**Kick-off memo: four-wheeled AVR teaching robot, kit version**

Schools and clubs want a small robot on which pupils learn to program an AVR microcontroller. It follows a line, finds a flame ahead, notices a wall and tells left contact from right. It shows two-digit numbers, lights lamps and makes sounds.

- **Volume:** 3,000 a year. Later kits should reuse the chassis parts.
- **Cost:** aim for €30 in parts and labour, without cells.
- **Size and mass:** at most 190 × 170 × 90 mm with wiring, to fit the school's trays, and 450 g with cells.
- **Payload:** 100 g of added modules at the rear, on M3 screws.
- **Speed:** at least 0.25 m/s at the motors' rated load on 6 V. No more than 0.45 m/s on fresh cells, so that beginners' code keeps up.
- **Track:** 20 mm line, black on white or the reverse, bends down to 150 mm radius, mat joints up to 3 mm high.
- **Supply:** AA cells (up to 14.5 × 50.5 mm), 6 V nominal, 3.5 W in normal running, 2.5 hours a set.
- **Abuse:** it must survive driving into a wall at full speed, cells fitted backwards and a wheel held by hand.
- **Interfaces:** a 40-pin DIP AVR that pupils can replace (rows 15.24 mm apart), and the usual 2 × 5 programming plug, 2.54 mm pitch.
- **Environment:** dry classrooms, tables and smooth floors.

We mould plastics and solder circuit boards. Our moulds can have two side slides at most. Buyers build the kit with hand tools, a soldering iron and a bench vice.

The designer's answer:

Directions: the robot drives toward −y, the origin lies midway between the wheels, and heights are from the floor.

## Loads from the track and the classroom

1. **Weight.** At the limits, 450 g plus 100 g of modules weighs 5.4 N. On uneven ground two wheels may carry it, 2.7 N each.
2. **Bump.** I estimate up to 12 N on one side of the nose at full speed. This needs a test.

## Turning without steering

3. **Each side has its own speed, and the wheels don't steer.** Steered front wheels need pivots, a linkage and a servo, which would add cost. Slowing one side skids the robot round.
4. **Wheelbase 63 mm, track 137 mm.** With grip of 0.7, scrub resists a turn with up to 0.7 × 5.4 N × 31.5 mm = 119 N mm. A stopped side drags with an estimated 25 N mm, or 1.02 N at the 24.5 mm tyre radius. With an equal push opposite, that gives 1.02 × 137 = 140 N mm. A 90 mm wheelbase would need 170 N mm and fail.
5. **One motor a side, geared to both its wheels.** Four motors would also take the battery's place: two motors with their cups and capacitors leave 28 mm between them, and the holder is 64 mm wide. Both motors sit forward and the cells behind, so the estimated centre of mass stays well between the axles, with or without modules.

## A ratio between two speed limits

6. **88.2:1.** A size 130 motor turns at 12,500 rpm free and 10,000 rpm rated on 6 V. With 49 mm tyres, 0.45 m/s on 6.4 V needs at least 76:1, and 0.25 m/s at the rating allows at most 102:1. Two stages of 42/8 and 42/10 give only 22:1, so a third, 40/10, follows.
7. **Torque.** 0.7 mN m × 88.2 × 0.9⁴ = 0.041 N m a side at the rating, against the 0.025 N m that the turn in point 4 asks of the driven side.
8. **Acetal spur gears, module 0.5.** Acetal slides well on steel and needs only grease. The 8- and 10-tooth gears have a profile shift of +0.5, since unshifted 20° teeth are undercut below 17. The 42-tooth wheels take −0.5, which keeps their centre distances with the small gears standard.
9. **A 13 mm thick gearbox.** The loose gears run on three 2 mm needle rollers shut in between blind holes. The two compound gears' big wheels overlap side by side, 1.1 mm apart.
10. **Steel axles run directly in ABS.** In a skid a wheel also takes 0.7 × 2.7 = 1.9 N sideways at the floor. The wheel then loads the outer bearing with (2.7 + 1.9) × 24.5/10.6 = 10.6 N on 2 × 2.8 mm, or 1.9 MPa, at 142 rpm. Bushes would add cost; wear is to be tested.
11. **One case and one cover for both sides.** Each case has a motor seat at both ends. This saves two moulds and leaves one seat open.

## A nose 6 mm above the mat

12. **Five infrared pairs on a board under the nose.** Their receivers stand at x = 0, ±8.8 and ±26.5. The widest gap, 17.7 mm, is less than the 20 mm line. The tips are 6.3 mm up, so they clear a 3 mm joint even while the rear wheels stand on another.
13. **Two C-shaped hangers carry this board.** Legs moulded on the deck would deepen its flat mould and burden kits without this board. At the upper screw a bump gives 12 N × 28 mm / 11.4 mm³ = 29 MPa, against about 40 MPa for ABS. The notch at the fork's root and repeated bumps aren't in this sum; they must be worked out before release, and the arms thickened if they don't hold.
14. **Two lever switches ahead of the board feel a wall.** Each shares a signal line with its side's outer line sensor: a pressed switch pulls the line to 0 V, while the sensor pulls it down only to 1.0 V. A seven-way plug is enough.

## One deck, boards above and cells below

15. **The deck is 112 × 147 × 3 mm ABS**, flush with the gearboxes' outer faces. The controller stands 4 mm above it, over screw heads and wires. The battery holder hangs 4 mm below it, clear of module nuts. Cells on top would take the modules' place.
16. **Electronics.** The AVR sits in a socket. One low-side transistor a side drives forward only. A bridge would add reverse, which the brief doesn't ask for, at extra cost. A transistor blocks reversed cells, and resettable fuses guard the cells and each motor.
17. **Wires.** Sensor, motor and battery leads arch over the controller's edges, run beneath it and drop through a 62 mm wide window in the deck. None crosses a moving joint.

## Making 3,000 a year

- **Deck, gearbox halves, motor cups, hangers:** injection-moulded ABS, drafted, without slides. Reuse in later kits spreads the mould cost.
- **Wheel hubs:** moulded ABS; two slides form the tyre groove.
- **Gears:** moulded acetal, with each gear's teeth in one mould half.
- **Tyres:** moulded TPE, one section throughout, stripped from a straight cavity.
- **Axles:** cold-formed 23MnB4 wire, knurled, hardened and plated.
- **Boards:** etched FR4, soldered.
- **Bought:** motors, needle rollers, spacers, switches, battery holder, electronics, fasteners.

## Building and opening it

1. Solder the boards. Press the axle gears on the axles and the pinions on the motors; stretch the tyres on the hubs.
2. Fill each case with pins, gears, spacer, axles and bolts. Grease, then close it with the cover and two screws.
3. Press on the wheels with the axles' inner ends supported. Add motor, cup and capacitor.
4. Seat the gearboxes on the deck's pins and bolt them.
5. Fit hangers, battery holder and sensor board.
6. Bring the four plugs up through the window, then screw down the controller and plug in.
7. Fit cells and lid.

Cells change from below, and the AVR lifts out from above. A gearbox opens only after its two wheels are pulled off. The hangers' upper screws lie under the controller.

## Check against the brief

The two changes asked for below are still missing from the model and must be in before it is released.

- **Size:** met, 170 × 151 × about 80 mm with wires, against 190 × 170 × 90 mm.
- **Mass:** met by estimate, 390 g of the 450 g allowed.
- **Payload 100 g:** met; it adds 1 N, and the wheel loads above include it. Behind the controller the deck has 3.2 mm holes and slots for the M3 screws.
- **Speed:** upper limit met; free speed on 6.4 V is 0.39 m/s, below 0.45 m/s. Lower limit to be tested: 0.29 m/s with 6 V at the motor, but transistors, fuses and wiring take part of the 6 V.
- **150 mm bends:** to be tested; I estimate about 105 mm on a grippy floor. It rests on the gears' drag.
- **20 mm line:** met by spacing. Either colouring can be read, as the sensors are designed to give 1.0 V over white and 3 V over black. **3 mm joints:** met. If the rear wheels stand on one joint while the nose crosses another, about 106 mm ahead, 6.3 − 3 × 43/63 − 3 = 1.3 mm is left under the nose. With hangers 2 mm longer it would sit 0.7 mm too low and scrape. The line sensors need a test at this height.
- **Flame, display, lamps, sound:** provided; flame range is to be tested.
- **Wall contact, left and right:** met for a wall ahead, missed for a wall within about 30° of the robot's path, where a front wheel touches first. Each lever must reach out past its front wheel, within the 170 mm width, and be backed there, or the robot's push against a slanted wall bends it. Most of that push runs along the thin lever, so its shape and its backing have to be worked out; whether it still trips at shallow angles needs a test. A narrow post can slip between the levers' hinges, 46 mm apart, or pass outside the levers. The robot can't back away.
- **Cell size:** met; the holder's lanes are 15 mm wide for 14.5 mm cells, with 53.7 mm between contact plates for 50.5 mm and the spring.
- **3.5 W:** met, 0.45 A × 6 V = 2.7 W running; both motors at their rating take 3.9 W.
- **2.5 hours:** to be tested. The nominal 2 Ah / 0.45 A gives 4.4 h, but alkaline cells yield less at this current.
- **Wall at full speed:** to be tested.
- **Reversed cells:** met. A single reversed cell in contact would be charged by the other three and could leak, so the holder has two ribs beside each plus contact, 6.4 mm apart and 0.7 mm proud of it. A plus pole, at most 5.5 mm wide and at least 1 mm high, reaches in between them; a reversed cell's flat end, at least 7 mm wide, stops on the ribs. Such a holder may cost more. The blocking transistor also cuts reversed cells off from the board.
- **Held wheel:** missed by the sum, and to be tested. At 0.75 A the motor gives about 2.7 mN m, which can put 19 N on one tooth of an idler. At the tooth's tip that is 6 × 19 × 1.0 / (2.35 × 0.80²) = 76 MPa, above acetal's limit of about 65, unless a second tooth shares the load until the fuse trips. The idlers and the gears that drive them must mesh over more than 2.35 × 76/65 = 2.75 mm; the margin for repeated stalls has to be worked out, also where the idlers drive the axle gears, and the gearboxes may grow thicker.
- **Interfaces:** met, with a DIP-40 socket, rows 15.24 mm apart, and a 2 × 5 header of 2.54 mm pitch.
- **Buyers' tools:** the steps above need only hand tools, a soldering iron and a vice; a trial build must show that the gears and wheels press home.
- **Environment:** met for dry rooms. The axle gears stand out under the covers and can pick up fluff. This stays open until a run on a dusty floor; if they clog, the covers need guards round them.
- **Cost:** not costed; parts and labour must be added up against the €30 before release. Shared gearbox moulds, plain bearings, two motors and single transistors serve it.

design.py (build123d, millimetres) builds the pieces and their assembly, and ends with product, the parts list, where each made piece names the folder of its shop programs. Its other words: bodies: what moves as one, the first standing still; joins: how the copies of a body hold; joints: a tree, each at 0 in the pose drawn; stops: copies that meet at the end of a range; couples: gears, screws, belts and cables; rolls: how it runs on the floor; cables: drawn only; order: each copy with the way it comes from, and how far; show: about six seconds of the product at work; along: threaded on before the wire is fixed; yearly: how many are made in a year; spec: the ratings, loads, sizes and flows of such a product; drives: what moves each axis; tools: tool points with their payload. Part 1 of 2:

FILE: design.py
"""A four-wheeled line-following teaching robot. It drives toward -y, so its left side is +x."""

import math

from build123d import *


SIDES = (1, -1)  # left, right
UP = (Align.CENTER, Align.CENTER, Align.MIN)
DOWN = (Align.CENTER, Align.CENTER, Align.MAX)
DRAFT = 0.6
M3_HOLE = 3.2
NUT_AF, NUT_H, LOCK_NUT_H = 5.5, 2.4, 4  # ISO 4032 and ISO 10511, M3
WASHER_D, WASHER_BORE, WASHER_T = 6.2, 3.6, 0.8  # DIN 127 B, M3, pressed flat
TAPPING_D, TAPPING_PILOT, TAPPING_HOLE = 2.2, 1.75, 2.4
BOARD_SCREW_D, BOARD_SCREW_L, BOARD_PILOT = 2.9, 9.5, 2.3

# Deck
DECK_W, DECK_L, DECK_SIDE, DECK_T = 112, 147, 106, 3
DECK_UNDER = 47
DECK_TOP = DECK_UNDER + DECK_T
END_HOLE_D, END_HOLE_Y = 7.5, 64.5
ARC_X, ARC_Y, ARC_R, ARC_FROM, ARC_SWEEP = 13.5, 55, 8.7, -25, 125
# Spare holes (x, y, d) and slots (x, y, length) of the left half
DECK_HOLES = [(7.3, END_HOLE_Y, 3.2), (7.3, -END_HOLE_Y, 3.2), (23, -END_HOLE_Y, 3.2), (41.5, -46.5, 2.6), (43.5, -34.5, 3.6),
              (48.3, 42.3, 2.6), (ARC_X, ARC_Y, 2.8), (0, 43.7, 3.6)]
DECK_SLOTS = [(48.7, 15.5, 6), (48.7, -15.5, 6), (45.5, 46.7, 5), (35.7, 41.3, 6)]
FIXING_SLOT = 7
WINDOW_W, WINDOW_FRONT, WINDOW_REAR = 62, -38, -5  # the wires drop through it
NOTCH_W, NOTCH_FRONT = 22, -53.5
NICK_X, NICK_D, NICK_DEPTH = 41, 1.6, 0.5  # in the front edge
RESTS, REST_D = [(s * 17.5, 14) for s in SIDES], 3  # pips under the rear of the controller
POST_D, POST_H, POST_SKIRT = 6.2, 4, 1.5  # the controller's screw posts; a skirt under the deck shrouds each screw's point
DOWEL_Y, DOWEL_D, DOWEL_H, DOWEL_PLAY = 20, 2.4, 1.8, 0.15  # two pins under the deck square each gearbox
HOLDER_POST_D, HOLDER_POST_H, HOLDER_PILOT_L = 4.8, 4, 5.5  # the battery holder hangs clear of the nuts of added modules

# Wheels
WHEELBASE, TRACK = 63, 137
TYRE_D, TYRE_W, TYRE_ROOT_D = 49, 8.5, 38
TYRE_STRETCH = 0.8  # the bore is so much under the groove
RIBS, RIB_ROOT, RIB_WAIST, RIB_TIP, RIB_LAND, RIB_FORK = 22, 4.2, 2.6, 3, 0.4, 2.2
HUB_D, GROOVE_D, HUB_WALL = 36, 32, 2
HUB_OUT, HUB_IN, HUB_BOSS_END = 7.2, -5.8, -8  # from the middle of the tyre
HUB_BOSS_D, HUB_DISH_D, HUB_DISH, HUB_WEB, HUB_WEB_Z = 6.5, 26, 2.2, 1.7, -0.5
SPOKES, SPOKE_W = 5, 3.8
SPOKE_CORE_R, SPOKE_CORE_L, SPOKE_CORE_W, SPOKE_CORE_H = 9.2, 9, 1.4, 4.3  # the spokes are cored from behind
AXLE_D, AXLE_L, AXLE_CHAMFER = 2, 29, 0.3
AXLE_NECK_D, AXLE_NECK_FROM = 1.8, 20  # the wheel's end is reduced, so that its knurl (1.97) passes the cover's bearing
AXLE_KNURLS = [(3, 9.5), (21, 28)]  # under the gear and the wheel
AXLE_Z = TYRE_D / 2
KNURL_BORE, NECK_BORE = AXLE_D - 0.03, AXLE_NECK_D - 0.03  # the straight knurls rise 0.17 and bite 0.2 into these bores, but are drawn plain
RUNNING_BORE = 2.2  # greased

# Gearbox. x runs along the robot, y up from the axles, z from the seam into each half.
BOX_T, BOX_WALL = 13, 1.5
BOX_X = (DECK_W - BOX_T) / 2
BOX_END, BOX_BOTTOM, BOX_SHOULDER, BOX_TOP = 44, -4.8, 17, DECK_UNDER - AXLE_Z
BOX_SKID, BOX_HUMP = 9, 27  # the bevel under each end, half the length of the raised middle
BOX_FLOOR = BOX_T / 2 - BOX_WALL
BOLT_Y, BOLT_L, BOLT_HEAD = 6, 20, 2  # ISO 4017 M3, heads trapped between the halves
COVER_SCREWS = [(s * WHEELBASE / 2, 13.5) for s in SIDES]
PEGS, PEG_D, PEG_H = [(s * 24.5, 20) for s in SIDES], 1.8, 2
BOSS_D, CENTRE_BOSS_D = 4.4, 3.85  # the big wheels' teeth pass close by the centre pin
BOLT_RIB_W, BOLT_RIB_H, BOLT_REST_D = 1.05, 1.6, 1.4  # ribs keep each bolt from turning, and a pin keeps it from dropping in

# Gears
MODULE, PRESSURE_ANGLE, BACKLASH = 0.5, 20, 0.1
SHIFT = 0.5  # plus on the small gears, minus on the big wheels, none on the axle gears
PINION_TEETH, SMALL_TEETH, WHEEL_TEETH, AXLE_TEETH = 8, 10, 42, 40
PINION_TIP_D, SMALL_TIP_D = 5.3, 6.3
WHEEL_TIP_D, AXLE_TIP_D = MODULE * (WHEEL_TEETH + 2 - 2 * SHIFT), MODULE * (AXLE_TEETH + 2)
PINION_W, PINION_BORE = 4, 1.98
PINION_GRIP, CRUSH_RIB_R = 1.86, 0.2  # ribs in the bore stand in to this diameter
CRUSH_RIBS = PINION_TEETH // 2  # one under every second tooth, clear of the thin wall under the gaps
BIG_W, SMALL_W, IDLER_W, IDLER_HUB = 1.4, 3.6, 2.8, 0.5
WEB_D, WEB_RECESS, GATE_CIRCLE, GATE_D = 15.6, 0.4, 5.2, 1.4
GEAR_BORE = 2.1  # greased; on its pin a compound gear's rim can cock 0.22, an idler's 0.35
FLOAT, GEAR_GAP, TIP_ROOM = 0.15, 1.1, 0.5  # at each face of a hub, between the two big wheels, and round the teeth
RATIO = WHEEL_TEETH / PINION_TEETH * WHEEL_TEETH / SMALL_TEETH * AXLE_TEETH / SMALL_TEETH  # 88.2: a stopped side drags enough to skid the robot round
PIN_D, PIN_L, PIN_SEAT, PIN_HOLE, PIN_PLAY = 2, 11.8, 6.5, 2.05, 0.3  # DIN 5402 needle rollers, shut in between blind holes
SLEEVE_D = 3.5  # the spacer behind the rear idler
PIN_PITCH = MODULE * (SMALL_TEETH + WHEEL_TEETH) / 2
AXLE_REACH = MODULE * ((WHEEL_TEETH + AXLE_TEETH) / 2 - SHIFT)
PIN_Y = math.sqrt(AXLE_REACH ** 2 - (WHEELBASE / 2 - PIN_PITCH) ** 2)
PINS = [(k * PIN_PITCH, PIN_Y) for k in (-1, 0, 1)]
PIN_BOSSES = (BOSS_D, CENTRE_BOSS_D, BOSS_D)
AXLES = [(s * WHEELBASE / 2, 0) for s in SIDES]
# Where each gear begins, from the seam outward
FIRST_Z, PINION_Z = -4.4, -4.6
SECOND_Z = FIRST_Z + BIG_W + GEAR_GAP
IDLER_Z = FIRST_Z + BIG_W + SMALL_W + FLOAT

# Motor, size 130, and the cup that traps it
MOTOR_D, MOTOR_FLATS, MOTOR_L, MOTOR_CAP, MOTOR_BOSS_D, MOTOR_BOSS_H = 20.1, 15.1, 25, 5, 6.1, 1.6
MOTOR_SHAFT_D, MOTOR_SHAFT_L, MOTOR_TAG_X, MOTOR_TAG_L, MOTOR_TAIL_D, MOTOR_TAIL_H = 2, 9.5, 6.6, 3, 10, 2
MOTOR_RPM, MOTOR_RATED_RPM, MOTOR_TORQUE, MOTOR_STALL, MESH_EFFICIENCY = 12500, 10000, 0.0007, 0.0036, 0.9
MOTOR_REACH, MOTOR_RISE = MODULE * (PINION_TEETH + WHEEL_TEETH) / 2, 12
MOTOR_X = PIN_PITCH + MOTOR_REACH * math.cos(math.radians(MOTOR_RISE))
MOTOR_Y = PIN_Y + MOTOR_REACH * math.sin(math.radians(MOTOR_RISE))
CUP_WALL, CUP_POST, CUP_EAR_X, CUP_EAR_D, CUP_PLAY = 1.5, 6, 14.5, 5.6, 0.25
CUP_DEPTH = MOTOR_L - CUP_POST + 0.3

# Hangers
HANGER_X, HANGER_FRONT = 36, -71
HANGER_W, HANGER_H, HANGER_T, HANGER_ARM = 12, 30.5, 3, 17
HANGER_SCREW, FORK_FLARE, HANGER_HOLE_PITCH, HANGER_POCKET = 11, 0.1, 15, 0.8  # each screw lies in the root of its fork
TOE_D, TOE_H, TOE_AT, TOE_HOLE = 2.4, 1.5, 1.7, 2.6  # a peg under the web takes a bump from the sensor board
HANGER_GRIP = HANGER_T - 0.06  # an arm under its nut, less its draft
HANGER_SCREW_Y = HANGER_FRONT + HANGER_SCREW

# Controller board; its parts are placed in the robot's x and y
BOARD_T, LEAD_L, PITCH = 1.6, 2.8, 2.54
CONTROLLER_W, CONTROLLER_FRONT, CONTROLLER_REAR = 84, -69, 21
CONTROLLER_UNDER = DECK_TOP + POST_H
CONTROLLER_TOP = CONTROLLER_UNDER + BOARD_T
CONTROLLER_SCREWS = [(s * 35.5, -46) for s in SIDES]
CONTROLLER_HOLES = [(-31.8, -18.8, 4), (-31.8, -24.8, 4), (26.5, -52.5, 2)]
CHIP_ROWS, CHIP_L, CHIP_W, CHIP_T, SOCKET_H = 15.24, 52, 13.7, 3.8, 3.8  # DIP-40
DISPLAY_L, DISPLAY_W, DISPLAY_H, DISPLAY_MASK, DIGIT_PITCH, DIGIT_SLANT = 25, 19, 8, 0.3, 12.7, 8
SEGMENT_W, DIGIT_W, DIGIT_H = 1.3, 6.8, 12.9
BUZZER_D, BUZZER_H = 12, 9.5
BUTTON_W, BUTTON_BODY, BUTTON_H, BUTTON_D, BUTTON_TRAVEL = 6, 3.5, 4.3, 3.5, 0.25
LED_D, LED_H, LED_FLANGE = 5, 8.6, 5.8
FLAME_REACH, FLAME_Z = 8.7, 1
HEADER_BASE, HEADER_W, PLUG_H, PLUG_W, PLUG_CAVITY = 2.8, 5.8, 12.3, 4.6, 3  # KK 254 pattern
ISP_L, ISP_W, ISP_H = 20.3, 8.8, 8.8  # IDC 2 x 5
TRANSISTOR_W, TRANSISTOR_H, TRANSISTOR_T, TRANSISTOR_LIFT = 7.8, 10.8, 2.7, 2.4  # TO-126


def row(count, pitch=PITCH):
    return [(k - (count - 1) / 2) * pitch for k in range(count)]


# Leads of each package about its middle, and their holes
LEADS = {
    "DIP-40": ([(x, y) for x in row(2, CHIP_ROWS) for y in row(20)], 0.8),
    "display": ([(x, y) for x in row(5) for y in row(2, CHIP_ROWS)], 0.8),
    "buzzer": ([(x, 0) for x in row(2, 7.6)], 1.0),
    "button": ([(x, y) for x in row(2, 6.5) for y in row(2, 4.5)], 1.1),
    "LED": ([(x, 0) for x in row(2)], 0.9),
    "KK-2": ([(x, 0) for x in row(2)], 1.2),
    "KK-7": ([(x, 0) for x in row(7)], 1.2),
    "IDC-10": ([(x, y) for x in row(2) for y in row(5)], 1.0),
    "pins-6": ([(x, y) for x in row(2) for y in row(3)], 1.0),
    "TO-126": ([(x, 0) for x in row(3, 2.28)], 1.0),
    "can-10": ([(x, 0) for x in row(2, 5)], 1.0),
    "can-6.3": ([(x, 0) for x in row(2, 2.5)], 0.8),
    "can-4": ([(x, 0) for x in row(2, 2)], 0.6),
    "wires-7": ([(x, 0) for x in row(7)], 1.0),
}
CANS = {"can-10": (10, 16), "can-6.3": (6.3, 12), "can-4": (4, 8)}
CAN_LIP = 0.17  # the share of the diameter by which a sleeve rolls over its can's end
# reference: package, x, y, angle
CONTROLLER_PARTS = {
    "U1": ("DIP-40", -1, -7.5, 180), "U2": ("display", 0, -51, 180), "BZ1": ("buzzer", 16, -24, 90),
    "SW1": ("button", -23.6, -35, 90), "SW2": ("button", -31.8, -35, 90), "SW3": ("button", 25.4, -33, 90), "SW4": ("button", -16.5, 15, 0),
    "D1": ("LED", 31, -54.5, 90), "D2": ("LED", -31, -54.5, 90), "D3": ("LED", 25.8, -24.5, 90),
    "Q4": ("LED", 24.3, -60.5, 0), "Q5": ("LED", -24.3, -60.5, 0),
    "J1": ("IDC-10", 37.4, -25.3, 180), "J2": ("KK-7", -25, -17, 90), "J3": ("KK-2", -38.5, -0.5, 90),
    "J4": ("KK-2", 38.8, 12, 90), "J5": ("KK-2", 38.8, -2, -90), "J6": ("pins-6", 11.8, 8, 0),
    "Q1": ("TO-126", 26.5, 12, 90), "Q2": ("TO-126", 26.5, -2, 90),
    "C1": ("can-10", -27.5, 13.5, 0), "C5": ("can-6.3", -35, -12, 90), "C4": ("can-4", 34.5, -11.5, 0),
}

# Sensor board
SENSOR_W, SENSOR_FRONT, SENSOR_REAR = 85, -79.7, -41
SENSOR_TOP = DECK_UNDER - HANGER_H
SENSOR_UNDER = SENSOR_TOP - BOARD_T
SENSOR_SCREWS = [(s * HANGER_X, HANGER_SCREW_Y) for s in SIDES]
SENSOR_HOLES = [(-19.5, -68, 2.5)]
SENSOR_PARTS = {
    "D1": ("LED", -26.5, -59, 180), "Q1": ("LED", -26.5, -65.6, 0), "D2": ("LED", -15.5, -60, 0), "Q2": ("LED", -8.8, -60, 180),
    "D3": ("LED", 0, -74.4, 0), "Q3": ("LED", 0, -67.8, 0), "D4": ("LED", 15.5, -60, 180), "Q4": ("LED", 8.8, -60, 0),
    "D5": ("LED", 26.5, -59, 0), "Q5": ("LED", 26.5, -65.6, 180), "J1": ("wires-7", 2.5, -48.5, 0),
}

# Lever switches, 20 x 10 subminiature
SWITCH_X, SWITCH_L, SWITCH_H, SWITCH_T, SWITCH_FOOT = 31.5, 19.8, 10.2, 6.4, 2.9
SWITCH_HOLE_PITCH, SWITCH_HOLE_D, PLUNGER_X = 9.5, 2.35, -2.5
SWITCH_PAD_D, SWITCH_PAD_H, SWITCH_STEP_X, SWITCH_STEP = 4.4, 0.15, 0.8, 0.7
SWITCH_TAGS, TAG_W, TAG_L = (-8, 0.8, 8), 1.8, 4  # the tags are clipped and soldered to the lands
LEVER_HINGE, LEVER_L, LEVER_W, LEVER_T, LEVER_LIFT = (-8.6, 7.45), 28, 3.6, 0.3, 12.5
SWITCH_Y, SWITCH_Z = SENSOR_FRONT - SWITCH_FOOT, SENSOR_TOP + TAG_W / 2

# Battery holder for four IEC LR6 cells, lid and switch toward the floor
HOLDER_L, HOLDER_W, HOLDER_H, HOLDER_WALL, HOLDER_FLOOR, HOLDER_Y = 68, 64, 18.5, 1.6, 1.6, 24
HOLDER_BAY, LID_L, LID_T, KNOB_X, KNOB_TRAVEL, KNOB_DEPTH = 54.5, 56, 1.8, 28, 3, 1.6
CELL_D, CELL_L, CELL_PITCH, CRADLE_D, CONTACT_T = 14.3, 50.3, 15, 14.7, 0.4
GUARD_T, GUARD_W, GUARD_SLOT = 0.7, 3, 6.4  # ribs that let only a plus pole through to a plus contact
HOLDER_HOLES = [(e * 16, s * CELL_PITCH) for e in SIDES for s in SIDES]  # the screws' heads lie between the cells
HOLDER_SCREWS = [(y, HOLDER_Y - x) for x, y in HOLDER_HOLES]
HOLDER_LEADS, HOLDER_LEAD_Z, HOLDER_STUB = (25, 27), 2.5, 0.5
BAY_FROM = HOLDER_WALL - HOLDER_L / 2
CELL_Z = HOLDER_FLOOR + CELL_D / 2

WIRE_D = 1.3


def polar(radius, degrees):
    return radius * math.cos(math.radians(degrees)), radius * math.sin(math.radians(degrees))


def facing_down(z):
    return Plane((0, 0, z), x_dir=(-1, 0, 0), z_dir=(0, 0, -1))


# ---------------------------------------------------------------- Deck and hangers

def make_deck():
    w, side = DECK_W / 2, DECK_SIDE / 2
    bow = DECK_L / 2 - side
    arch = (w ** 2 + bow ** 2) / (2 * bow)
    nick_y = arch - DECK_L / 2 - math.sqrt((arch + NICK_D / 2 - NICK_DEPTH) ** 2 - NICK_X ** 2)
    with BuildPart() as deck:
        with BuildSketch() as outline:
            with BuildLine():
                ThreePointArc((-w, -side), (0, -DECK_L / 2), (w, -side))
                Line((w, -side), (w, side))
                ThreePointArc((w, side), (0, DECK_L / 2), (-w, side))
                Line((-w, side), (-w, -side))
            make_face()
            fillet(outline.vertices(), 1.5)
        extrude(amount=DECK_T, taper=1)
        fillet(deck.faces().sort_by(Axis.Z)[-1].edges(), 0.5)
        with BuildSketch() as window:
            with Locations((0, WINDOW_REAR)):
                Rectangle(WINDOW_W, WINDOW_REAR - WINDOW_FRONT, align=(Align.CENTER, Align.MAX))
                Rectangle(NOTCH_W, WINDOW_REAR - NOTCH_FRONT, align=(Align.CENTER, Align.MAX))
            fillet(window.vertices(), 2.5)
        extrude(amount=DECK_T, mode=Mode.SUBTRACT)
        with BuildSketch():
            for x, y, d in DECK_HOLES + [(BOX_X, s * BOLT_Y, M3_HOLE + 0.2) for s in SIDES] + [(NICK_X, nick_y, NICK_D)]:
                with Locations((x, y)):
                    Circle(d / 2)
            for x, y, length in DECK_SLOTS + [(HANGER_X + 0.5, HANGER_SCREW_Y, FIXING_SLOT)]:
                with Locations((x, y)):
                    SlotOverall(length, M3_HOLE)
            with BuildLine(mode=Mode.PRIVATE) as arc:
                CenterArc((ARC_X, ARC_Y), ARC_R, ARC_FROM, ARC_SWEEP)
            SlotArc(arc.edge(), M3_HOLE)
            mirror(about=Plane.YZ)
            with GridLocations(0, 2 * END_HOLE_Y, 1, 2):
                Circle(END_HOLE_D / 2)
        extrude(amount=DECK_T, mode=Mode.SUBTRACT)
        with Locations(*[(x, y, DECK_T) for x, y in RESTS]):
            Cone(REST_D / 2, REST_D / 2 - 0.2, POST_H, align=UP)
        with Locations(*CONTROLLER_SCREWS):
            Cone(POST_D / 2 - 0.05, POST_D / 2, POST_SKIRT, align=DOWN)
            with Locations((0, 0, DECK_T)):
                Cone(POST_D / 2 + 0.1, POST_D / 2, POST_H, align=UP)
            with Locations((0, 0, DECK_T + POST_H)):
                Cone(BOARD_PILOT / 2 - 0.08, BOARD_PILOT / 2, POST_H + DECK_T + POST_SKIRT, align=DOWN, mode=Mode.SUBTRACT)
                Cone(BOARD_PILOT / 2 - 0.1, BOARD_SCREW_D / 2, 0.4, align=DOWN, mode=Mode.SUBTRACT)
        with Locations(*HOLDER_SCREWS):
            Cone(HOLDER_POST_D / 2, HOLDER_POST_D / 2 + 0.1, HOLDER_POST_H, align=DOWN)
            with Locations((0, 0, -HOLDER_POST_H)):
                Cone(TAPPING_PILOT / 2, TAPPING_PILOT / 2 - 0.06, HOLDER_PILOT_L, align=UP, mode=Mode.SUBTRACT)
                Cone(TAPPING_D / 2, TAPPING_PILOT / 2 - 0.1, 0.3, align=UP, mode=Mode.SUBTRACT)
        with GridLocations(2 * BOX_X, 2 * DOWEL_Y, 2, 2):
            Cylinder(DOWEL_D / 2, DOWEL_H, align=DOWN)
        chamfer(deck.edges().filter_by_position(Axis.Z, -DOWEL_H - 0.01, -DOWEL_H + 0.01).filter_by(GeomType.CIRCLE), 0.3)
    return deck.part


def make_hanger():
    """A C with forked arms and a peg at its foot (+y). z runs from its front face back along the arms, which is the mould's pull."""
    lean = math.tan(math.radians(DRAFT))
    gap = HANGER_H / 2 - HANGER_T
    with BuildPart() as hanger:
        with BuildSketch():
            RectangleRounded(HANGER_W, HANGER_H + 2 * HANGER_T * lean, 0.6)
        extrude(amount=HANGER_ARM, taper=DRAFT)
        fillet(hanger.faces().sort_by(Axis.Z)[0].edges(), 0.5)
        with BuildSketch(Plane.YZ) as throat:
            flare = (HANGER_ARM - HANGER_T) * lean
            Polygon((-gap, HANGER_T), (gap, HANGER_T), (gap + flare, HANGER_ARM), (-gap - flare, HANGER_ARM), align=None)
            fillet(throat.vertices().group_by(Axis.Y)[0], 1)
        extrude(amount=HANGER_W, both=True, mode=Mode.SUBTRACT)
        with BuildSketch(Plane.XZ) as fork:
            half, root = M3_HOLE / 2, HANGER_SCREW - M3_HOLE / 2
            Polygon((-half, root), (half, root), (half + FORK_FLARE, HANGER_ARM), (-half - FORK_FLARE, HANGER_ARM), align=None)
            fillet(fork.vertices().group_by(Axis.Y)[0], half - 0.1)
        extrude(amount=HANGER_H, both=True, mode=Mode.SUBTRACT)
        fillet([e for e in hanger.edges().filter_by(Axis.Y).group_by(Axis.Z)[-1] if abs(e.center().X) < HANGER_W / 4], 0.8)
        with GridLocations(0, HANGER_HOLE_PITCH, 1, 2):
            Cylinder(M3_HOLE / 2, HANGER_T, align=UP, mode=Mode.SUBTRACT)
        with BuildSketch(facing_down(HANGER_T)):  # nut pockets behind the spare holes
            with GridLocations(0, HANGER_HOLE_PITCH, 1, 2):
                RegularPolygon(NUT_AF / 2 + 0.15, 6, major_radius=False)
        extrude(amount=HANGER_POCKET, taper=2, mode=Mode.SUBTRACT)
        with BuildSketch(Plane.XZ.offset(-HANGER_H / 2)):
            with Locations((0, TOE_AT)):
                Circle(TOE_D / 2)
        extrude(amount=-TOE_H)
        chamfer(hanger.faces().sort_by(Axis.Y)[-1].edges(), 0.3)
    return hanger.part


# ---------------------------------------------------------------- Wheels

def make_tyre():
    root, tip = TYRE_ROOT_D / 2, TYRE_D / 2
    flank = [(root - 0.6, RIB_ROOT / 2), (root + 1.8, RIB_WAIST / 2), (tip - 0.05, RIB_TIP / 2), (tip, RIB_TIP / 2 - RIB_LAND)]
    with BuildPart() as tyre:
        with BuildSketch():
            Circle(root)
            with PolarLocations(0, RIBS):
                Polygon(*[(x, -y) for x, y in flank], (tip - RIB_FORK, 0), *flank[::-1], align=None)
            Circle((GROOVE_D - TYRE_STRETCH) / 2, mode=Mode.SUBTRACT)
        extrude(amount=TYRE_W / 2, both=True)
    return tyre.part


HUB_GROOVE_LIP = TYRE_W / 2 + 0.1  # the groove's flanks lean, so that its slides draw
HUB_BORE_END = BOX_X - BOX_T / 2 + AXLE_L - TRACK / 2
HUB_BORE_STEP = HUB_BORE_END - AXLE_L + AXLE_NECK_FROM + 0.3  # up to here the plain axle pilots the hub


def spoke_cores(grow=0):
    with BuildPart() as cores:
        with BuildSketch(Plane.XY.offset(HUB_WEB_Z - 1)):
            with PolarLocations(SPOKE_CORE_R, SPOKES, 180):
                SlotOverall(SPOKE_CORE_L + 2 * grow, SPOKE_CORE_W + 2 * grow)
        extrude(amount=SPOKE_CORE_H + 1 + grow, taper=1)
    return cores.part


def make_wheel_hub():
    rim, groove, boss, dish = HUB_D / 2, GROOVE_D / 2, HUB_BOSS_D / 2, HUB_DISH_D / 2
    cup, web = groove - HUB_WALL, HUB_WEB_Z
    with BuildPart() as hub:
        with BuildSketch(Plane.XZ) as section:
            with BuildLine():
                Polyline((rim - 2.7, HUB_OUT), (dish, HUB_OUT), (boss, HUB_OUT - HUB_DISH), (0, HUB_OUT - HUB_DISH), (0, HUB_BORE_END),
                         (NECK_BORE / 2, HUB_BORE_END), (NECK_BORE / 2, HUB_BORE_STEP + 0.5), (AXLE_D / 2 + 0.02, HUB_BORE_STEP),
                         (AXLE_D / 2 + 0.05, HUB_BOSS_END + 0.4), (AXLE_D / 2 + 0.35, HUB_BOSS_END),
                         (boss - 0.15, HUB_BOSS_END), (boss, web), (cup - 0.1, web), (cup, HUB_IN), (rim - 0.05, HUB_IN),
                         (rim, -HUB_GROOVE_LIP), (groove, -TYRE_W / 2), (groove, TYRE_W / 2), (rim, HUB_GROOVE_LIP))
                RadiusArc((rim, HUB_GROOVE_LIP), (rim - 2.7, HUB_OUT), -3)
            make_face()
            fillet([v for v in section.vertices() if abs(v.Y - web) < 0.01], 0.8)
            fillet([v for v in section.vertices() if abs(v.Y - HUB_IN) < 0.01], 0.5)
        revolve(axis=Axis.Z)
        with BuildSketch(facing_down(HUB_OUT)) as pockets:
            Circle(dish - 0.3)
            with PolarLocations(0, SPOKES):
                Rectangle(rim, SPOKE_W, align=(Align.MIN, Align.CENTER), mode=Mode.SUBTRACT)
            fillet(pockets.vertices(), 1.3)
        extrude(amount=HUB_OUT - web - HUB_WEB, taper=2, mode=Mode.SUBTRACT)
        add(spoke_cores(), mode=Mode.SUBTRACT)
    return hub.part


AXLE_PROFILE = [(0, 0), (AXLE_D / 2 - AXLE_CHAMFER, 0), (AXLE_D / 2, AXLE_CHAMFER), (AXLE_D / 2, AXLE_NECK_FROM), (AXLE_NECK_D / 2, AXLE_NECK_FROM + AXLE_CHAMFER),
                (AXLE_NECK_D / 2, AXLE_L - AXLE_CHAMFER), (AXLE_NECK_D / 2 - AXLE_CHAMFER, AXLE_L), (0, AXLE_L)]


def make_axle():
    """Straight knurls under the gear and the wheel; z = 0 is its inner end."""
    with BuildPart() as axle:
        with BuildSketch(Plane.XZ):
            Polygon(*AXLE_PROFILE, align=None)
        revolve(axis=Axis.Z)
    return axle.part


# ---------------------------------------------------------------- Gears

def gear_outline(teeth, shift, tip_d):
    """Involute teeth with round roots; one tooth lies on +x."""
    alpha = math.radians(PRESSURE_ANGLE)
    pitch = MODULE * teeth / 2
    base, root = pitch * math.cos(alpha), pitch + MODULE * (shift - 1.25)
    tip = tip_d / 2
    thick = MODULE * (math.pi / 2 + 2 * shift * math.tan(alpha)) - BACKLASH / 2

    def half(r):
        roll = math.acos(min(base / r, 1))
        return math.degrees(thick / (2 * pitch) + math.tan(alpha) - alpha - math.tan(roll) + roll)

    foot = root + MODULE / 4
    radii = [foot + (tip - foot) * k / 4 for k in range(5)]
    step = 360 / teeth
    with BuildSketch() as outline:
        with BuildLine():
            for a in [step * k for k in range(teeth)]:
                Spline(*[polar(r, a - half(r)) for r in radii])
                Line(polar(tip, a - half(tip)), polar(tip, a + half(tip)))
                Spline(*[polar(r, a + half(r)) for r in radii[::-1]])
                ThreePointArc(polar(foot, a + half(foot)), polar(root, a + step / 2), polar(foot, a + step - half(foot)))
        make_face()
    return outline.sketch


def web_recess(z):
    """Sunk into the face at z between hub and rim, less three pads for the gate."""
    with BuildPart() as recess:
        with BuildSketch(Plane.XY.offset(z - WEB_RECESS)):
            Circle(WEB_D / 2)
            Circle(BOSS_D / 2 + 0.4, mode=Mode.SUBTRACT)
            with PolarLocations(GATE_CIRCLE, 3):
                Circle(1.2, mode=Mode.SUBTRACT)
        extrude(amount=2 * WEB_RECESS)
        fillet(recess.faces().filter_by(Plane.XY).edges(), 0.3)
    return recess.part


def bore(d, start, end):
    """A through bore along z, with a lead-in at its start, where the pin or shaft enters."""
    with BuildPart() as plug:
        with BuildSketch(Plane.XZ):
            Polygon((0, start), (d / 2 + 0.15, start), (d / 2, start + math.copysign(0.2, end - start)), (d / 2, end), (0, end), align=None)
        revolve(axis=Axis.Z)
    return plug.part


def make_pinion():
    with BuildPart() as pinion:
        extrude(gear_outline(PINION_TEETH, SHIFT, PINION_TIP_D), PINION_W, dir=(0, 0, 1))
        add(bore(PINION_BORE, PINION_W, 0), mode=Mode.SUBTRACT)
        with Locations((0, 0, PINION_W / 2)), PolarLocations(PINION_GRIP / 2 + CRUSH_RIB_R, CRUSH_RIBS):
            Cylinder(CRUSH_RIB_R, PINION_W - 0.8)
    return pinion.part


def make_compound_gear():
    with BuildPart() as gear:
        extrude(gear_outline(WHEEL_TEETH, -SHIFT, WHEEL_TIP_D), BIG_W, dir=(0, 0, 1))
        extrude(gear_outline(SMALL_TEETH, SHIFT, SMALL_TIP_D), BIG_W + SMALL_W, dir=(0, 0, 1))
        add(web_recess(0), mode=Mode.SUBTRACT)
        add(bore(GEAR_BORE, 0, BIG_W + SMALL_W), mode=Mode.SUBTRACT)
    return gear.part


def make_idler_gear():
    with BuildPart() as gear:
        extrude(gear_outline(WHEEL_TEETH, -SHIFT, WHEEL_TIP_D), IDLER_W, dir=(0, 0, 1))
        Cylinder(BOSS_D / 2, IDLER_W + IDLER_HUB, align=UP)
        add(web_recess(0), mode=Mode.SUBTRACT)
        add(web_recess(IDLER_W), mode=Mode.SUBTRACT)
        add(bore(GEAR_BORE, 0, IDLER_W + IDLER_HUB), mode=Mode.SUBTRACT)
    return gear.part


AXLE_GEAR_L = IDLER_Z + IDLER_W - FIRST_Z


def make_axle_gear():
    """Its long hub spans the housing and sets the axle's end float."""
    with BuildPart() as gear:
        extrude(gear_outline(AXLE_TEETH, 0, AXLE_TIP_D), IDLER_W, dir=(0, 0, 1))
        with Locations((0, 0, IDLER_W)):
            Cone(BOSS_D / 2 + 0.4, BOSS_D / 2, AXLE_GEAR_L - IDLER_W, align=UP)
        add(web_recess(0), mode=Mode.SUBTRACT)
        add(web_recess(IDLER_W), mode=Mode.SUBTRACT)
        add(bore(KNURL_BORE, 0, AXLE_GEAR_L), mode=Mode.SUBTRACT)
    return gear.part


# ---------------------------------------------------------------- Gearbox

def box_outline(inset):
    half = [(BOX_END - BOX_SKID, BOX_BOTTOM), (BOX_END, 0.5), (BOX_END, BOX_SHOULDER), (BOX_HUMP, BOX_SHOULDER), (BOX_HUMP, BOX_TOP)]
    with BuildSketch() as outline:
        Polygon(*half, *[(-x, y) for x, y in half[::-1]], align=None)
        if inset:
            offset(amount=-inset, kind=Kind.INTERSECTION)
        fillet(outline.vertices(), 0.6 if inset else 1)
    return outline.sketch


def roof_notches(reach):
    """The bolts and the deck's pins pass the roof on the seam, half in each moulding. The pins fit closely only sideways."""
    with BuildPart() as notches:
        with BuildSketch(Plane.XZ.offset(BOX_WALL + 0.3 - BOX_TOP)):
            with GridLocations(2 * BOLT_Y, 0, 2, 1):
                Circle(M3_HOLE / 2)
            with GridLocations(2 * DOWEL_Y, 0, 2, 1):
                SlotCenterToCenter(0.6, DOWEL_D + DOWEL_PLAY)
        extrude(amount=-reach)
    return notches.part


def gear_slots():
    """The axle gears stand out under the cover."""
    with BuildPart() as slots:
        with BuildSketch():
            with Locations(*[(x, 3) for x, _ in AXLES]):
                Rectangle(AXLE_TIP_D + 2 * TIP_ROOM + 0.4, 14, align=(Align.CENTER, Align.MAX))
        extrude(amount=BOX_FLOOR - 0.6, taper=3)
    return slots.part


def shaft_seat(x, y, face, d, end, boss_d=BOSS_D):
    """A thrust boss that stands on the floor, and the hole in it for a pin or an axle, with its lead-in."""
    with BuildPart() as boss:
        with Locations((x, y, face)):
            Cone(boss_d / 2, boss_d / 2 + 0.05, BOX_FLOOR - face, align=UP)
    with BuildPart() as hole:
        with Locations((x, y, face)):
            Cylinder(d / 2, end - face, align=UP)
            Cone(d / 2 + 0.2, d / 2, 0.2, align=UP)
    return boss.part, hole.part


def box_half():
    """What case and cover share: the shell, screw bosses, corner bosses and the bolt heads' pockets."""
    roof = BOX_TOP - BOX_WALL
    with BuildPart() as half:
        extrude(box_outline(0), BOX_T / 2, taper=DRAFT)
        fillet(half.faces().sort_by(Axis.Z)[-1].edges(), 0.6)
        extrude(box_outline(BOX_WALL), BOX_FLOOR, taper=DRAFT, mode=Mode.SUBTRACT)
        fillet(half.faces().filter_by(Plane.XY).sort_by(Axis.Z)[1].edges(), 0.4)
        for x, y in COVER_SCREWS:
            with BuildSketch(facing_down(BOX_FLOOR)):
                with Locations((x, y)):
                    Circle(BOSS_D / 2)
                    Rectangle(BOSS_D, BOX_SHOULDER - y - 0.5, align=(Align.CENTER, Align.MIN))
            extrude(amount=BOX_FLOOR, taper=DRAFT)
        for x, y in PEGS:
            with BuildSketch(facing_down(BOX_FLOOR)):
                with Locations((x, y)):
                    RectangleRounded(PEG_D + 2.2, PEG_D + 2.2, 1.2)
            extrude(amount=BOX_FLOOR, taper=DRAFT)
        for s in SIDES:
            with BuildSketch(facing_down(BOX_FLOOR)):
                with Locations((s * BOLT_Y, roof + 0.6)):
                    with GridLocations(NUT_AF + 0.2 + BOLT_RIB_W, 0, 2, 1):
                        Rectangle(BOLT_RIB_W, BOLT_RIB_H + 0.6, align=(Align.CENTER, Align.MAX))
                with Locations((s * PIN_PITCH / 2, roof - BOLT_HEAD - 0.1 - BOLT_REST_D / 2)):
                    Circle(BOLT_REST_D / 2)
            extrude(amount=BOX_FLOOR, taper=DRAFT)
        add(roof_notches(2 * BOX_WALL), mode=Mode.SUBTRACT)
    return half.part


CUP_POSTS = [(s * (MOTOR_X + t * CUP_EAR_X), MOTOR_Y) for s in SIDES for t in SIDES]


def make_gearbox_case():
    """The inner half. It has a motor seat at each end, so that one moulding serves both sides"""
    outside, pad = BOX_T / 2, PIN_SEAT + 1.2
    seats = [shaft_seat(*centre, FLOAT - z, PIN_HOLE, PIN_SEAT, d) for centre, z, d in zip(PINS, (FIRST_Z, SECOND_Z, FIRST_Z), PIN_BOSSES)]
    seats += [shaft_seat(*centre, FLOAT - FIRST_Z, RUNNING_BORE, outside) for centre in AXLES]
    with BuildPart() as case:
        add(box_half())
        add([boss for boss, _ in seats])
        with BuildSketch(Plane.XY.offset(outside)):  # a pad behind the pins' blind holes
            with Locations(PINS[1]):
                SlotCenterToCenter(2 * PIN_PITCH, 4)
        extrude(amount=pad - outside, taper=2)
        with BuildSketch(Plane.XY.offset(outside)):
            with Locations(*CUP_POSTS):
                Circle(2.5)
        extrude(amount=CUP_POST, taper=1)
        with Locations(*[(x, y, outside + CUP_POST) for x, y in CUP_POSTS]):
            Cone(TAPPING_PILOT / 2 - 0.05, TAPPING_PILOT / 2 + 0.02, CUP_POST, align=DOWN, mode=Mode.SUBTRACT)
        add([hole for _, hole in seats], mode=Mode.SUBTRACT)
        with Locations(*[(s * MOTOR_X, MOTOR_Y, BOX_FLOOR) for s in SIDES]):
            Cylinder(MOTOR_BOSS_D / 2 + 0.05, BOX_WALL, align=UP, mode=Mode.SUBTRACT)
        with Locations(*COVER_SCREWS):
            Cylinder(TAPPING_PILOT / 2, outside, align=UP, mode=Mode.SUBTRACT)
        with Locations(*PEGS):
            Cylinder(PEG_D / 2, PEG_H, align=DOWN)
            with Locations((0, 0, outside)):  # cored behind the pegs
                Cone(0.8, PEG_D / 2, BOX_FLOOR, align=DOWN, mode=Mode.SUBTRACT)
        chamfer(case.edges().group_by(Axis.Z)[0], 0.3)
    return case.part


def make_gearbox_cover():
    outside, axle_gear, second = BOX_T / 2, IDLER_Z + IDLER_W + FLOAT, SECOND_Z + BIG_W + SMALL_W + FLOAT
    idler = axle_gear + IDLER_HUB
    seats = [shaft_seat(*centre, face, PIN_HOLE, PIN_L - PIN_SEAT + PIN_PLAY, d) for centre, face, d in zip(PINS, (idler, second, idler), PIN_BOSSES)]
    seats += [shaft_seat(*centre, axle_gear, RUNNING_BORE, outside) for centre in AXLES]
    with BuildPart() as cover:
        add(box_half())
        add(gear_slots(), mode=Mode.SUBTRACT)
        add([boss for boss, _ in seats])
        add([hole for _, hole in seats], mode=Mode.SUBTRACT)
        with Locations(*COVER_SCREWS):
            Cylinder(TAPPING_HOLE / 2, outside, align=UP, mode=Mode.SUBTRACT)
        with BuildSketch():  # one round hole and one slot for the case's pegs
            with Locations(PEGS[0]):
                Circle(PEG_D / 2 + 0.07)
            with Locations(PEGS[1]):
                SlotCenterToCenter(0.4, PEG_D + 0.14)
        extrude(amount=BOX_FLOOR, taper=DRAFT, mode=Mode.SUBTRACT)
        with Locations((0, 1, outside)):  # dimple
            Cylinder(1.3, 0.4, align=DOWN, mode=Mode.SUBTRACT)
    return cover.part


def motor_outline(grow, z=0):
    with BuildSketch(Plane.XY.offset(z)) as outline:
        Circle(MOTOR_D / 2 + grow)
        Rectangle(2 * MOTOR_D, MOTOR_FLATS + 2 * grow, mode=Mode.INTERSECT)
        fillet(outline.vertices(), 1 + grow)
    return outline.sketch


def make_motor_cup():
    """Keys the motor by its flats and shuts it in against the case"""
    with BuildPart() as cup:
        extrude(motor_outline(CUP_PLAY + CUP_WALL), CUP_DEPTH + CUP_WALL, taper=DRAFT)
        fillet(cup.faces().sort_by(Axis.Z)[-1].edges(), 1.2)
        with BuildSketch():
            SlotCenterToCenter(2 * CUP_EAR_X, CUP_EAR_D)
        extrude(amount=CUP_WALL, taper=1)
        extrude(motor_outline(CUP_PLAY), CUP_DEPTH, taper=DRAFT, mode=Mode.SUBTRACT)
        fillet(cup.faces().filter_by(Plane.XY).sort_by(Axis.Z)[-2].edges(), 0.5)
        chamfer(cup.faces().sort_by(Axis.Z)[0].inner_wires()[0].edges(), 0.3)
        with BuildSketch(Plane.XY.offset(CUP_DEPTH)):  # for the rear bearing and the tags
            SlotOverall(2 * MOTOR_TAG_X + 3, MOTOR_TAIL_D + 0.6)
        extrude(amount=CUP_WALL, mode=Mode.SUBTRACT)
        with GridLocations(2 * CUP_EAR_X, 0, 2, 1):
            Cylinder(TAPPING_HOLE / 2, CUP_WALL, align=UP, mode=Mode.SUBTRACT)
    return cup.part


def make_motor():
    with BuildPart() as motor:
        extrude(motor_outline(0), MOTOR_CAP - MOTOR_L)
        fillet(motor.faces().sort_by(Axis.Z)[-1].edges(), 0.8)
        extrude(motor_outline(-0.4), -MOTOR_L)  # end cap
        Cylinder(MOTOR_BOSS_D / 2, MOTOR_BOSS_H, align=UP)
        with Locations((0, 0, -MOTOR_L)):
            Cylinder(MOTOR_TAIL_D / 2, MOTOR_TAIL_H, align=DOWN)
            with GridLocations(2 * MOTOR_TAG_X, 0, 2, 1):
                Box(0.4, 2, MOTOR_TAG_L, align=DOWN)
        with Locations((0, 0, MOTOR_BOSS_H)):
            Cylinder(MOTOR_SHAFT_D / 2 + 0.02, 2 * MOTOR_BOSS_H + 1, align=DOWN, mode=Mode.SUBTRACT)
    return motor.part


def make_motor_shaft():
    with BuildPart() as shaft:
        with Locations((0, 0, MOTOR_SHAFT_L)):
            Cylinder(MOTOR_SHAFT_D / 2, MOTOR_SHAFT_L + MOTOR_BOSS_H + 0.9, align=DOWN)
        chamfer(shaft.edges().group_by(Axis.Z)[-1], 0.2)
    return shaft.part


def make_motor_capacitor():
    """100 nF across the motor's tags; z = 0 is their end."""
    with BuildPart() as capacitor:
        with Locations((0, 3.2, -0.25)):
            Cylinder(2.2, 1.8)
        fillet(capacitor.edges().filter_by(GeomType.CIRCLE), 0.7)
        with BuildSketch():
            for s in SIDES:
                with Locations((s * 1.2, 0.7)):
                    Rectangle(0.5, 2.2, align=(Align.CENTER, Align.MIN))
                with Locations((s * (MOTOR_TAG_X + 1.35) / 2, 0.7)):
                    Rectangle(MOTOR_TAG_X - 0.55, 0.5)
        extrude(amount=-0.5)
    return capacitor.part


# ---------------------------------------------------------------- Boards and their parts

def bare_board(width, front, rear, holes, parts):
    with BuildPart() as board:
        with BuildSketch():
            with Locations((0, (front + rear) / 2)):
                Rectangle(width, rear - front)
            for x, y, d in holes:
                with Locations((x, y)):
                    Circle(d / 2, mode=Mode.SUBTRACT)
            for package, x, y, angle in parts.values():
                with Locations(Location((x, y), angle)), Locations(*LEADS[package][0]):
                    Circle(LEADS[package][1] / 2, mode=Mode.SUBTRACT)
        extrude(amount=BOARD_T)
    return board.part


CONTROLLER_DRILLS = CONTROLLER_HOLES + [(x, y, M3_HOLE) for x, y in CONTROLLER_SCREWS]
# The sensor board is turned over about y, so its own x is the robot's -x
SENSOR_DRILLS = [(x, y, M3_HOLE + 0.2) for x, y in SENSOR_SCREWS] + [(-x, y, d) for x, y, d in SENSOR_HOLES]
SENSOR_DRILLS += [(s * HANGER_X, HANGER_FRONT + TOE_AT, TOE_HOLE) for s in SIDES]
SENSOR_PARTS_OWN = {ref: (package, -x, y, angle) for ref, (package, x, y, angle) in SENSOR_PARTS.items()}


def make_controller_board():
    return bare_board(CONTROLLER_W, CONTROLLER_FRONT, CONTROLLER_REAR, CONTROLLER_DRILLS, CONTROLLER_PARTS)


def make_sensor_board():
    return bare_board(SENSOR_W, SENSOR_FRONT, SENSOR_REAR, SENSOR_DRILLS, SENSOR_PARTS_OWN)


def leads(package, top=0, d=0.5):
    """A package's leads, from top down through the board; z = 0 is the board's face."""
    with BuildPart() as wires:
        with Locations(*[(x, y, top) for x, y in LEADS[package][0]]):
            Cylinder(d / 2, top + LEAD_L, align=DOWN)
    return wires.part


def make_chip_socket():
    with BuildPart() as socket:
        Box(CHIP_ROWS + 2.4, 20 * PITCH, SOCKET_H, align=UP)
        with GridLocations(0, 24, 1, 2):
            Box(CHIP_ROWS - 4.4, 21, SOCKET_H, align=UP, mode=Mode.SUBTRACT)
        add(leads("DIP-40"))
        with Locations(*[(x, y, SOCKET_H) for x, y in LEADS["DIP-40"][0]]):
            Box(0.27, 0.5, 3, align=DOWN, mode=Mode.SUBTRACT)  # the contacts pinch the legs
    return socket.part


def make_chip():
    """ATmega32; z = 0 is the top of its socket."""
    with BuildPart() as chip:
        with BuildSketch(Plane.XY.offset(0.3 + CHIP_T / 2)):
            Rectangle(CHIP_W, CHIP_L)
        extrude(amount=CHIP_T / 2, both=True, taper=7)
        with Locations((0, 0, 0.3 + CHIP_T)):
            with Locations((0, CHIP_L / 2)):
                Cylinder(1.6, 1, align=DOWN, mode=Mode.SUBTRACT)  # the notch at pin 1
            with GridLocations(0, 33, 1, 2):
                Cylinder(1.5, 0.2, align=DOWN, mode=Mode.SUBTRACT)
    return chip.part


def make_chip_legs():
    with BuildPart() as legs:
        for s in SIDES:
            with Locations(*[(0, y, 0.3 + CHIP_T / 2) for y in row(20)]):
                with Locations((s * (CHIP_W + CHIP_ROWS + 0.3) / 4, 0)):
                    Box((CHIP_ROWS + 0.3 - CHIP_W) / 2, 1.4, 0.3)
                with Locations((s * CHIP_ROWS / 2, 0)):
                    Box(0.3, 1.4, 0.3 + CHIP_T / 2, align=DOWN)
                    Box(0.3, 0.5, 3 + CHIP_T / 2, align=DOWN)
    return legs.part


def segments():
    """Two slanted digits with their points."""
    lean = math.tan(math.radians(DIGIT_SLANT))
    w, h, t, gap = DIGIT_W / 2, DIGIT_H / 2, SEGMENT_W / 2, 0.25
    across = [[(-w + gap, y), (-w + gap + t, y - t), (w - gap - t, y - t), (w - gap, y), (w - gap - t, y + t), (-w + gap + t, y + t)] for y in (-h, 0, h)]
    upright = [[(x, y + gap), (x + t, y + gap + t), (x + t, y + h - gap - t), (x, y + h - gap), (x - t, y + h - gap - t), (x - t, y + gap + t)] for x in (-w, w) for y in (-h, 0)]
    with BuildSketch(Plane.XY.offset(DISPLAY_H - DISPLAY_MASK)) as digits:
        with GridLocations(DIGIT_PITCH, 0, 2, 1):
            for corners in across + upright:
                Polygon(*[(x + y * lean, y) for x, y in corners], align=None)
            with Locations((w + 1.4, -h)):
                Circle(0.8)
    return digits.sketch


def make_display():
    with BuildPart() as display:
        Box(DISPLAY_L, DISPLAY_W, DISPLAY_H - DISPLAY_MASK, align=UP)
        Box(DISPLAY_L - 4, DISPLAY_W, 0.8, align=UP, mode=Mode.SUBTRACT)  # it stands on four feet
        Box(DISPLAY_L, DISPLAY_W - 4, 0.8, align=UP, mode=Mode.SUBTRACT)
        extrude(segments(), DISPLAY_MASK)
        add(leads("display", 0.8))
    return display.part


def make_display_mask():
    with BuildPart() as mask:
        with Locations((0, 0, DISPLAY_H)):
            Box(DISPLAY_L, DISPLAY_W, DISPLAY_MASK, align=DOWN)
        extrude(segments(), DISPLAY_MASK, mode=Mode.SUBTRACT)
    return mask.part


def make_buzzer():
    with BuildPart() as buzzer:
        Cylinder(BUZZER_D / 2, BUZZER_H, align=UP)
        fillet(buzzer.edges().group_by(Axis.Z)[-1], 0.4)
        with Locations((0, 0, BUZZER_H)):
            Cylinder(1.1, 2, align=DOWN, mode=Mode.SUBTRACT)
        add(leads("buzzer", d=0.6))
    return buzzer.part


def make_buzzer_seal():
    """The peel-off seal over the sound hole, with its tab."""
    with BuildPart() as seal:
        with BuildSketch(Plane.XY.offset(BUZZER_H)):
            Circle(BUZZER_D / 2 - 0.3)
            with Locations(polar(BUZZER_D / 2, 60)):
                Circle(2.2)
        extrude(amount=0.15)
    return seal.part


def make_button_body():
    with BuildPart() as body:
        Box(BUTTON_W, BUTTON_W, BUTTON_BODY - 0.3, align=UP)
        with GridLocations(4.4, 4.4, 2, 2):
            Cylinder(0.5, BUTTON_BODY + 0.4, align=UP)
        with Locations((0, 0, BUTTON_BODY)):
            Cylinder(BUTTON_D / 2 + 0.05, 1.5 + BUTTON_TRAVEL, align=DOWN, mode=Mode.SUBTRACT)
    return body.part


def make_button_metal():
    """The steel cover and the four legs."""
    with BuildPart() as metal:
        with BuildSketch(Plane.XY.offset(BUTTON_BODY)):
            Rectangle(BUTTON_W, BUTTON_W)
            Circle(BUTTON_D / 2 + 0.05, mode=Mode.SUBTRACT)
            with GridLocations(4.4, 4.4, 2, 2):
                Circle(0.5, mode=Mode.SUBTRACT)
        extrude(amount=-0.3)
        with Locations(*[(x, y, 1.6) for x, y in LEADS["button"][0]]):
            Box(0.5, 0.8, 1.6 + LEAD_L, align=DOWN)
    return metal.part


def make_button_cap():
    with BuildPart() as cap:
        with Locations((0, 0, BUTTON_H)):
            Cylinder(BUTTON_D / 2, BUTTON_H - BUTTON_BODY + 1.5, align=DOWN)
        fillet(cap.edges().group_by(Axis.Z)[-1], 0.3)
    return cap.part


def lens():
    """The 5 mm package of the lamps and light sensors, flange on z = 0."""
    with BuildPart() as body:
        with BuildSketch(Plane.XZ):
            with BuildLine():
                Polyline((0, LED_H), (0, 0), (LED_FLANGE / 2, 0), (LED_FLANGE / 2, 1), (LED_D / 2, 1), (LED_D / 2, LED_H - LED_D / 2))
                RadiusArc((LED_D / 2, LED_H - LED_D / 2), (0, LED_H), -LED_D / 2)
            make_face()
        revolve(axis=Axis.Z)
    return body.part


def make_led():
    with BuildPart() as led:
        add(lens())
        add(leads("LED"))
    return led.part


def make_flame_sensor():
    """It lies on its bent leads and looks ahead over the board's edge."""
    with BuildPart() as sensor:
        with Locations(Location((0, -FLAME_REACH, FLAME_Z), (90, 0, 0))):
            add(lens())
    return sensor.part


def make_flame_sensor_leads():
    with BuildPart() as wires:
        for x, _ in LEADS["LED"][0]:
            with BuildLine() as path:
                FilletPolyline((x, 0, -LEAD_L), (x, 0, FLAME_Z), (x, -FLAME_REACH, FLAME_Z), radius=0.7)
            with BuildSketch(Plane((x, 0, -LEAD_L))):
                Rectangle(0.5, 0.5)
            sweep(path=path.wire())
    return wires.part


def make_header(ways):
    """KK 254 pattern; the wall behind the pins keys the plug."""
    with BuildPart() as header:
        Box(ways * PITCH, HEADER_W, HEADER_BASE, align=UP)
        with Locations((0, -HEADER_W / 2)):
            Box((ways - 1) * PITCH + 0.6, (HEADER_W - PLUG_W) / 2, 11, align=(Align.CENTER, Align.MIN, Align.MIN))
        add(leads(f"KK-{ways}", 10, 0.8))
    return header.part


def make_plug(ways):
    with BuildPart() as plug:
        Box(ways * PITCH + 0.6, PLUG_W, PLUG_H, align=UP)
        with Locations(*[(s * (ways * PITCH / 2 - 0.2), -PLUG_W / 2) for s in SIDES]):  # polarising ribs
            Box(1, 0.6, 7, align=(Align.CENTER, Align.MAX, Align.MIN))
        with Locations(*LEADS[f"KK-{ways}"][0]):
            Cylinder(0.4, 8, align=UP, mode=Mode.SUBTRACT)
            with Locations((0, 0, PLUG_H)):
                Box(1.9, 2.8, PLUG_CAVITY, align=DOWN, mode=Mode.SUBTRACT)
            with Locations((0, PLUG_W / 2, 3)):  # windows for the contacts' barbs
                Box(1.1, 1.4, 2.6, mode=Mode.SUBTRACT)
    return plug.part

def make_isp_shroud():
    with BuildPart() as shroud:
        Box(ISP_W, ISP_L, ISP_H, align=UP)
        with Locations((0, 0, 2.4)):
            Box(ISP_W - 2.3, ISP_L - 2.3, ISP_H, align=UP, mode=Mode.SUBTRACT)
            with Locations((-ISP_W / 2, 0)):  # keyway
                Box(3, 4.5, ISP_H, align=UP, mode=Mode.SUBTRACT)
        with GridLocations(0, ISP_L, 1, 2):  # a recess in each end wall
            Box(3.4, 1.2, ISP_H - 2.2, align=UP, mode=Mode.SUBTRACT)
        add(leads("IDC-10", 8, 0.7), mode=Mode.SUBTRACT)
    return shroud.part


def make_pin_header():
    with BuildPart() as strip:
        Box(2 * PITCH, 3 * PITCH, 2.5, align=UP)
        chamfer(strip.edges().filter_by(Axis.Z), 0.4)
        add(leads("pins-6", 8.5, 0.67), mode=Mode.SUBTRACT)
    return strip.part


def make_transistor_metal():
    """The collector plate on the back of the TO-126 case, and the leads."""
    with BuildPart() as metal:
        with BuildSketch(Plane.XZ.offset(-TRANSISTOR_T / 2)):
            with Locations((0, TRANSISTOR_LIFT + 6)):
                RectangleRounded(TRANSISTOR_W - 2, TRANSISTOR_H - 3, 0.6)
            with Locations((0, TRANSISTOR_LIFT + 7)):
                Circle(1.9, mode=Mode.SUBTRACT)
        extrude(amount=0.5)
        add(leads("TO-126", TRANSISTOR_LIFT, 0.75))
    return metal.part


def make_transistor():
    with BuildPart() as case:
        with Locations((0, 0, TRANSISTOR_LIFT)):
            Box(TRANSISTOR_W, TRANSISTOR_T, TRANSISTOR_H, align=UP)
        chamfer(case.edges().filter_by(Axis.Y), 0.3)
        with Locations(Location((0, 0, TRANSISTOR_LIFT + 7), (90, 0, 0))):
            Cylinder(1.55, TRANSISTOR_T, mode=Mode.SUBTRACT)
        add(make_transistor_metal(), mode=Mode.SUBTRACT)
    return case.part


def make_can(package):
    """The aluminium can of an electrolytic capacitor, with its leads."""
    d, height = CANS[package]
    with BuildPart() as can:
        Cylinder(d / 2 - CAN_LIP * d, height - 0.15, align=UP)
        with BuildSketch(facing_down(height)):  # the scored vent
            Rectangle(d, 0.04 * d, rotation=45)
            Rectangle(d, 0.04 * d, rotation=-45)
        extrude(amount=0.35, mode=Mode.SUBTRACT)
        add(leads(package, d=0.45))
    return can.part


def make_sleeve(package):
    d, height = CANS[package]
    with BuildPart() as sleeve:
        Cylinder(d / 2, height, align=UP)
        fillet(sleeve.edges().filter_by(GeomType.CIRCLE), 0.5)
        with Locations((0, 0, 2)):  # the bead that grips the bung
            Torus(d / 2 + 0.4, 0.7, mode=Mode.SUBTRACT)
        Cylinder(d / 2 - CAN_LIP * d, height, align=UP, mode=Mode.SUBTRACT)
    return sleeve.part


# ---------------------------------------------------------------- Lever switch: origin between its holes, lever at +y

SWITCH_FACE = SWITCH_H - SWITCH_FOOT


def make_switch_case():
    with BuildPart() as case:
        with Locations((0, SWITCH_FACE)):
            Box(SWITCH_L, SWITCH_H, SWITCH_T, align=(Align.CENTER, Align.MAX, Align.CENTER))
        chamfer(case.edges(), 0.25)
        with BuildSketch():  # the face steps back beyond the plunger
            Polygon((SWITCH_STEP_X - SWITCH_STEP, SWITCH_FACE), (SWITCH_STEP_X, SWITCH_FACE - SWITCH_STEP), (SWITCH_L, SWITCH_FACE - SWITCH_STEP), (SWITCH_L, SWITCH_FACE), align=None)
        extrude(amount=SWITCH_T, both=True, mode=Mode.SUBTRACT)
        with Locations((SWITCH_STEP_X, SWITCH_FACE - SWITCH_STEP)):  # the seam of case and cover
            Box(SWITCH_L, 0.4, 0.2, align=(Align.MIN, Align.CENTER, Align.CENTER), mode=Mode.SUBTRACT)
        with BuildSketch():  # a raised seat round each hole
            with GridLocations(SWITCH_HOLE_PITCH, 0, 2, 1):
                Circle(SWITCH_PAD_D / 2)
                Rectangle(SWITCH_PAD_D, SWITCH_FOOT, align=(Align.CENTER, Align.MAX))
        extrude(amount=SWITCH_T / 2 + SWITCH_PAD_H, both=True)
        with GridLocations(SWITCH_HOLE_PITCH, 0, 2, 1):
            Cylinder(SWITCH_HOLE_D / 2, 2 * SWITCH_T, mode=Mode.SUBTRACT)
        with Locations(*[(LEVER_HINGE[0] + 1.8, SWITCH_FACE - 1.8, s * SWITCH_T / 2) for s in SIDES]):  # the lever's pivots
            Cylinder(0.8, 0.6, mode=Mode.SUBTRACT)
        with Locations(*[(s * SWITCH_L / 2, 2.4) for s in SIDES]):  # the cover's clips
            Box(1.2, 1.8, SWITCH_T, mode=Mode.SUBTRACT)
        with Locations((PLUNGER_X, SWITCH_FACE)):
            Box(4, 6, 2.9, mode=Mode.SUBTRACT)
        with Locations(LEVER_HINGE):
            Cylinder(0.65, LEVER_W + 0.2, mode=Mode.SUBTRACT)
    return case.part


def make_switch_lever():
    with BuildPart() as lever:
        with Locations(Location(LEVER_HINGE, LEVER_LIFT)):
            Cylinder(0.6, LEVER_W)
            Box(LEVER_L, LEVER_T, LEVER_W, align=(Align.MIN, Align.CENTER, Align.CENTER))
    return lever.part


def make_switch_plunger():
    with BuildPart() as plunger:
        with Locations(Location(LEVER_HINGE, LEVER_LIFT)), Locations((PLUNGER_X - LEVER_HINGE[0], -LEVER_T / 2)):
            Box(2.8, 2.4, 2.7, align=(Align.CENTER, Align.MAX, Align.CENTER))
    return plunger.part


def make_switch_tags():
    with BuildPart() as tags:
        with Locations(*[(x, -SWITCH_FOOT) for x in SWITCH_TAGS]):
            Box(0.8, TAG_L, TAG_W, align=(Align.CENTER, Align.MAX, Align.CENTER))
    return tags.part


# ---------------------------------------------------------------- Battery holder: z = 0 on the deck's posts, switch and leads at +x

def lid_dovetail(play):
    with BuildPart() as tail:
        with BuildSketch(Plane((-HOLDER_L / 2, 0, HOLDER_H), x_dir=(0, 1, 0), z_dir=(1, 0, 0))):
            wide = HOLDER_W / 2 - 1 - play
            Polygon((wide, -LID_T), (wide - 1, 0), (1 - wide, 0), (-wide, -LID_T), align=None)
        extrude(amount=LID_L)
    return tail.part
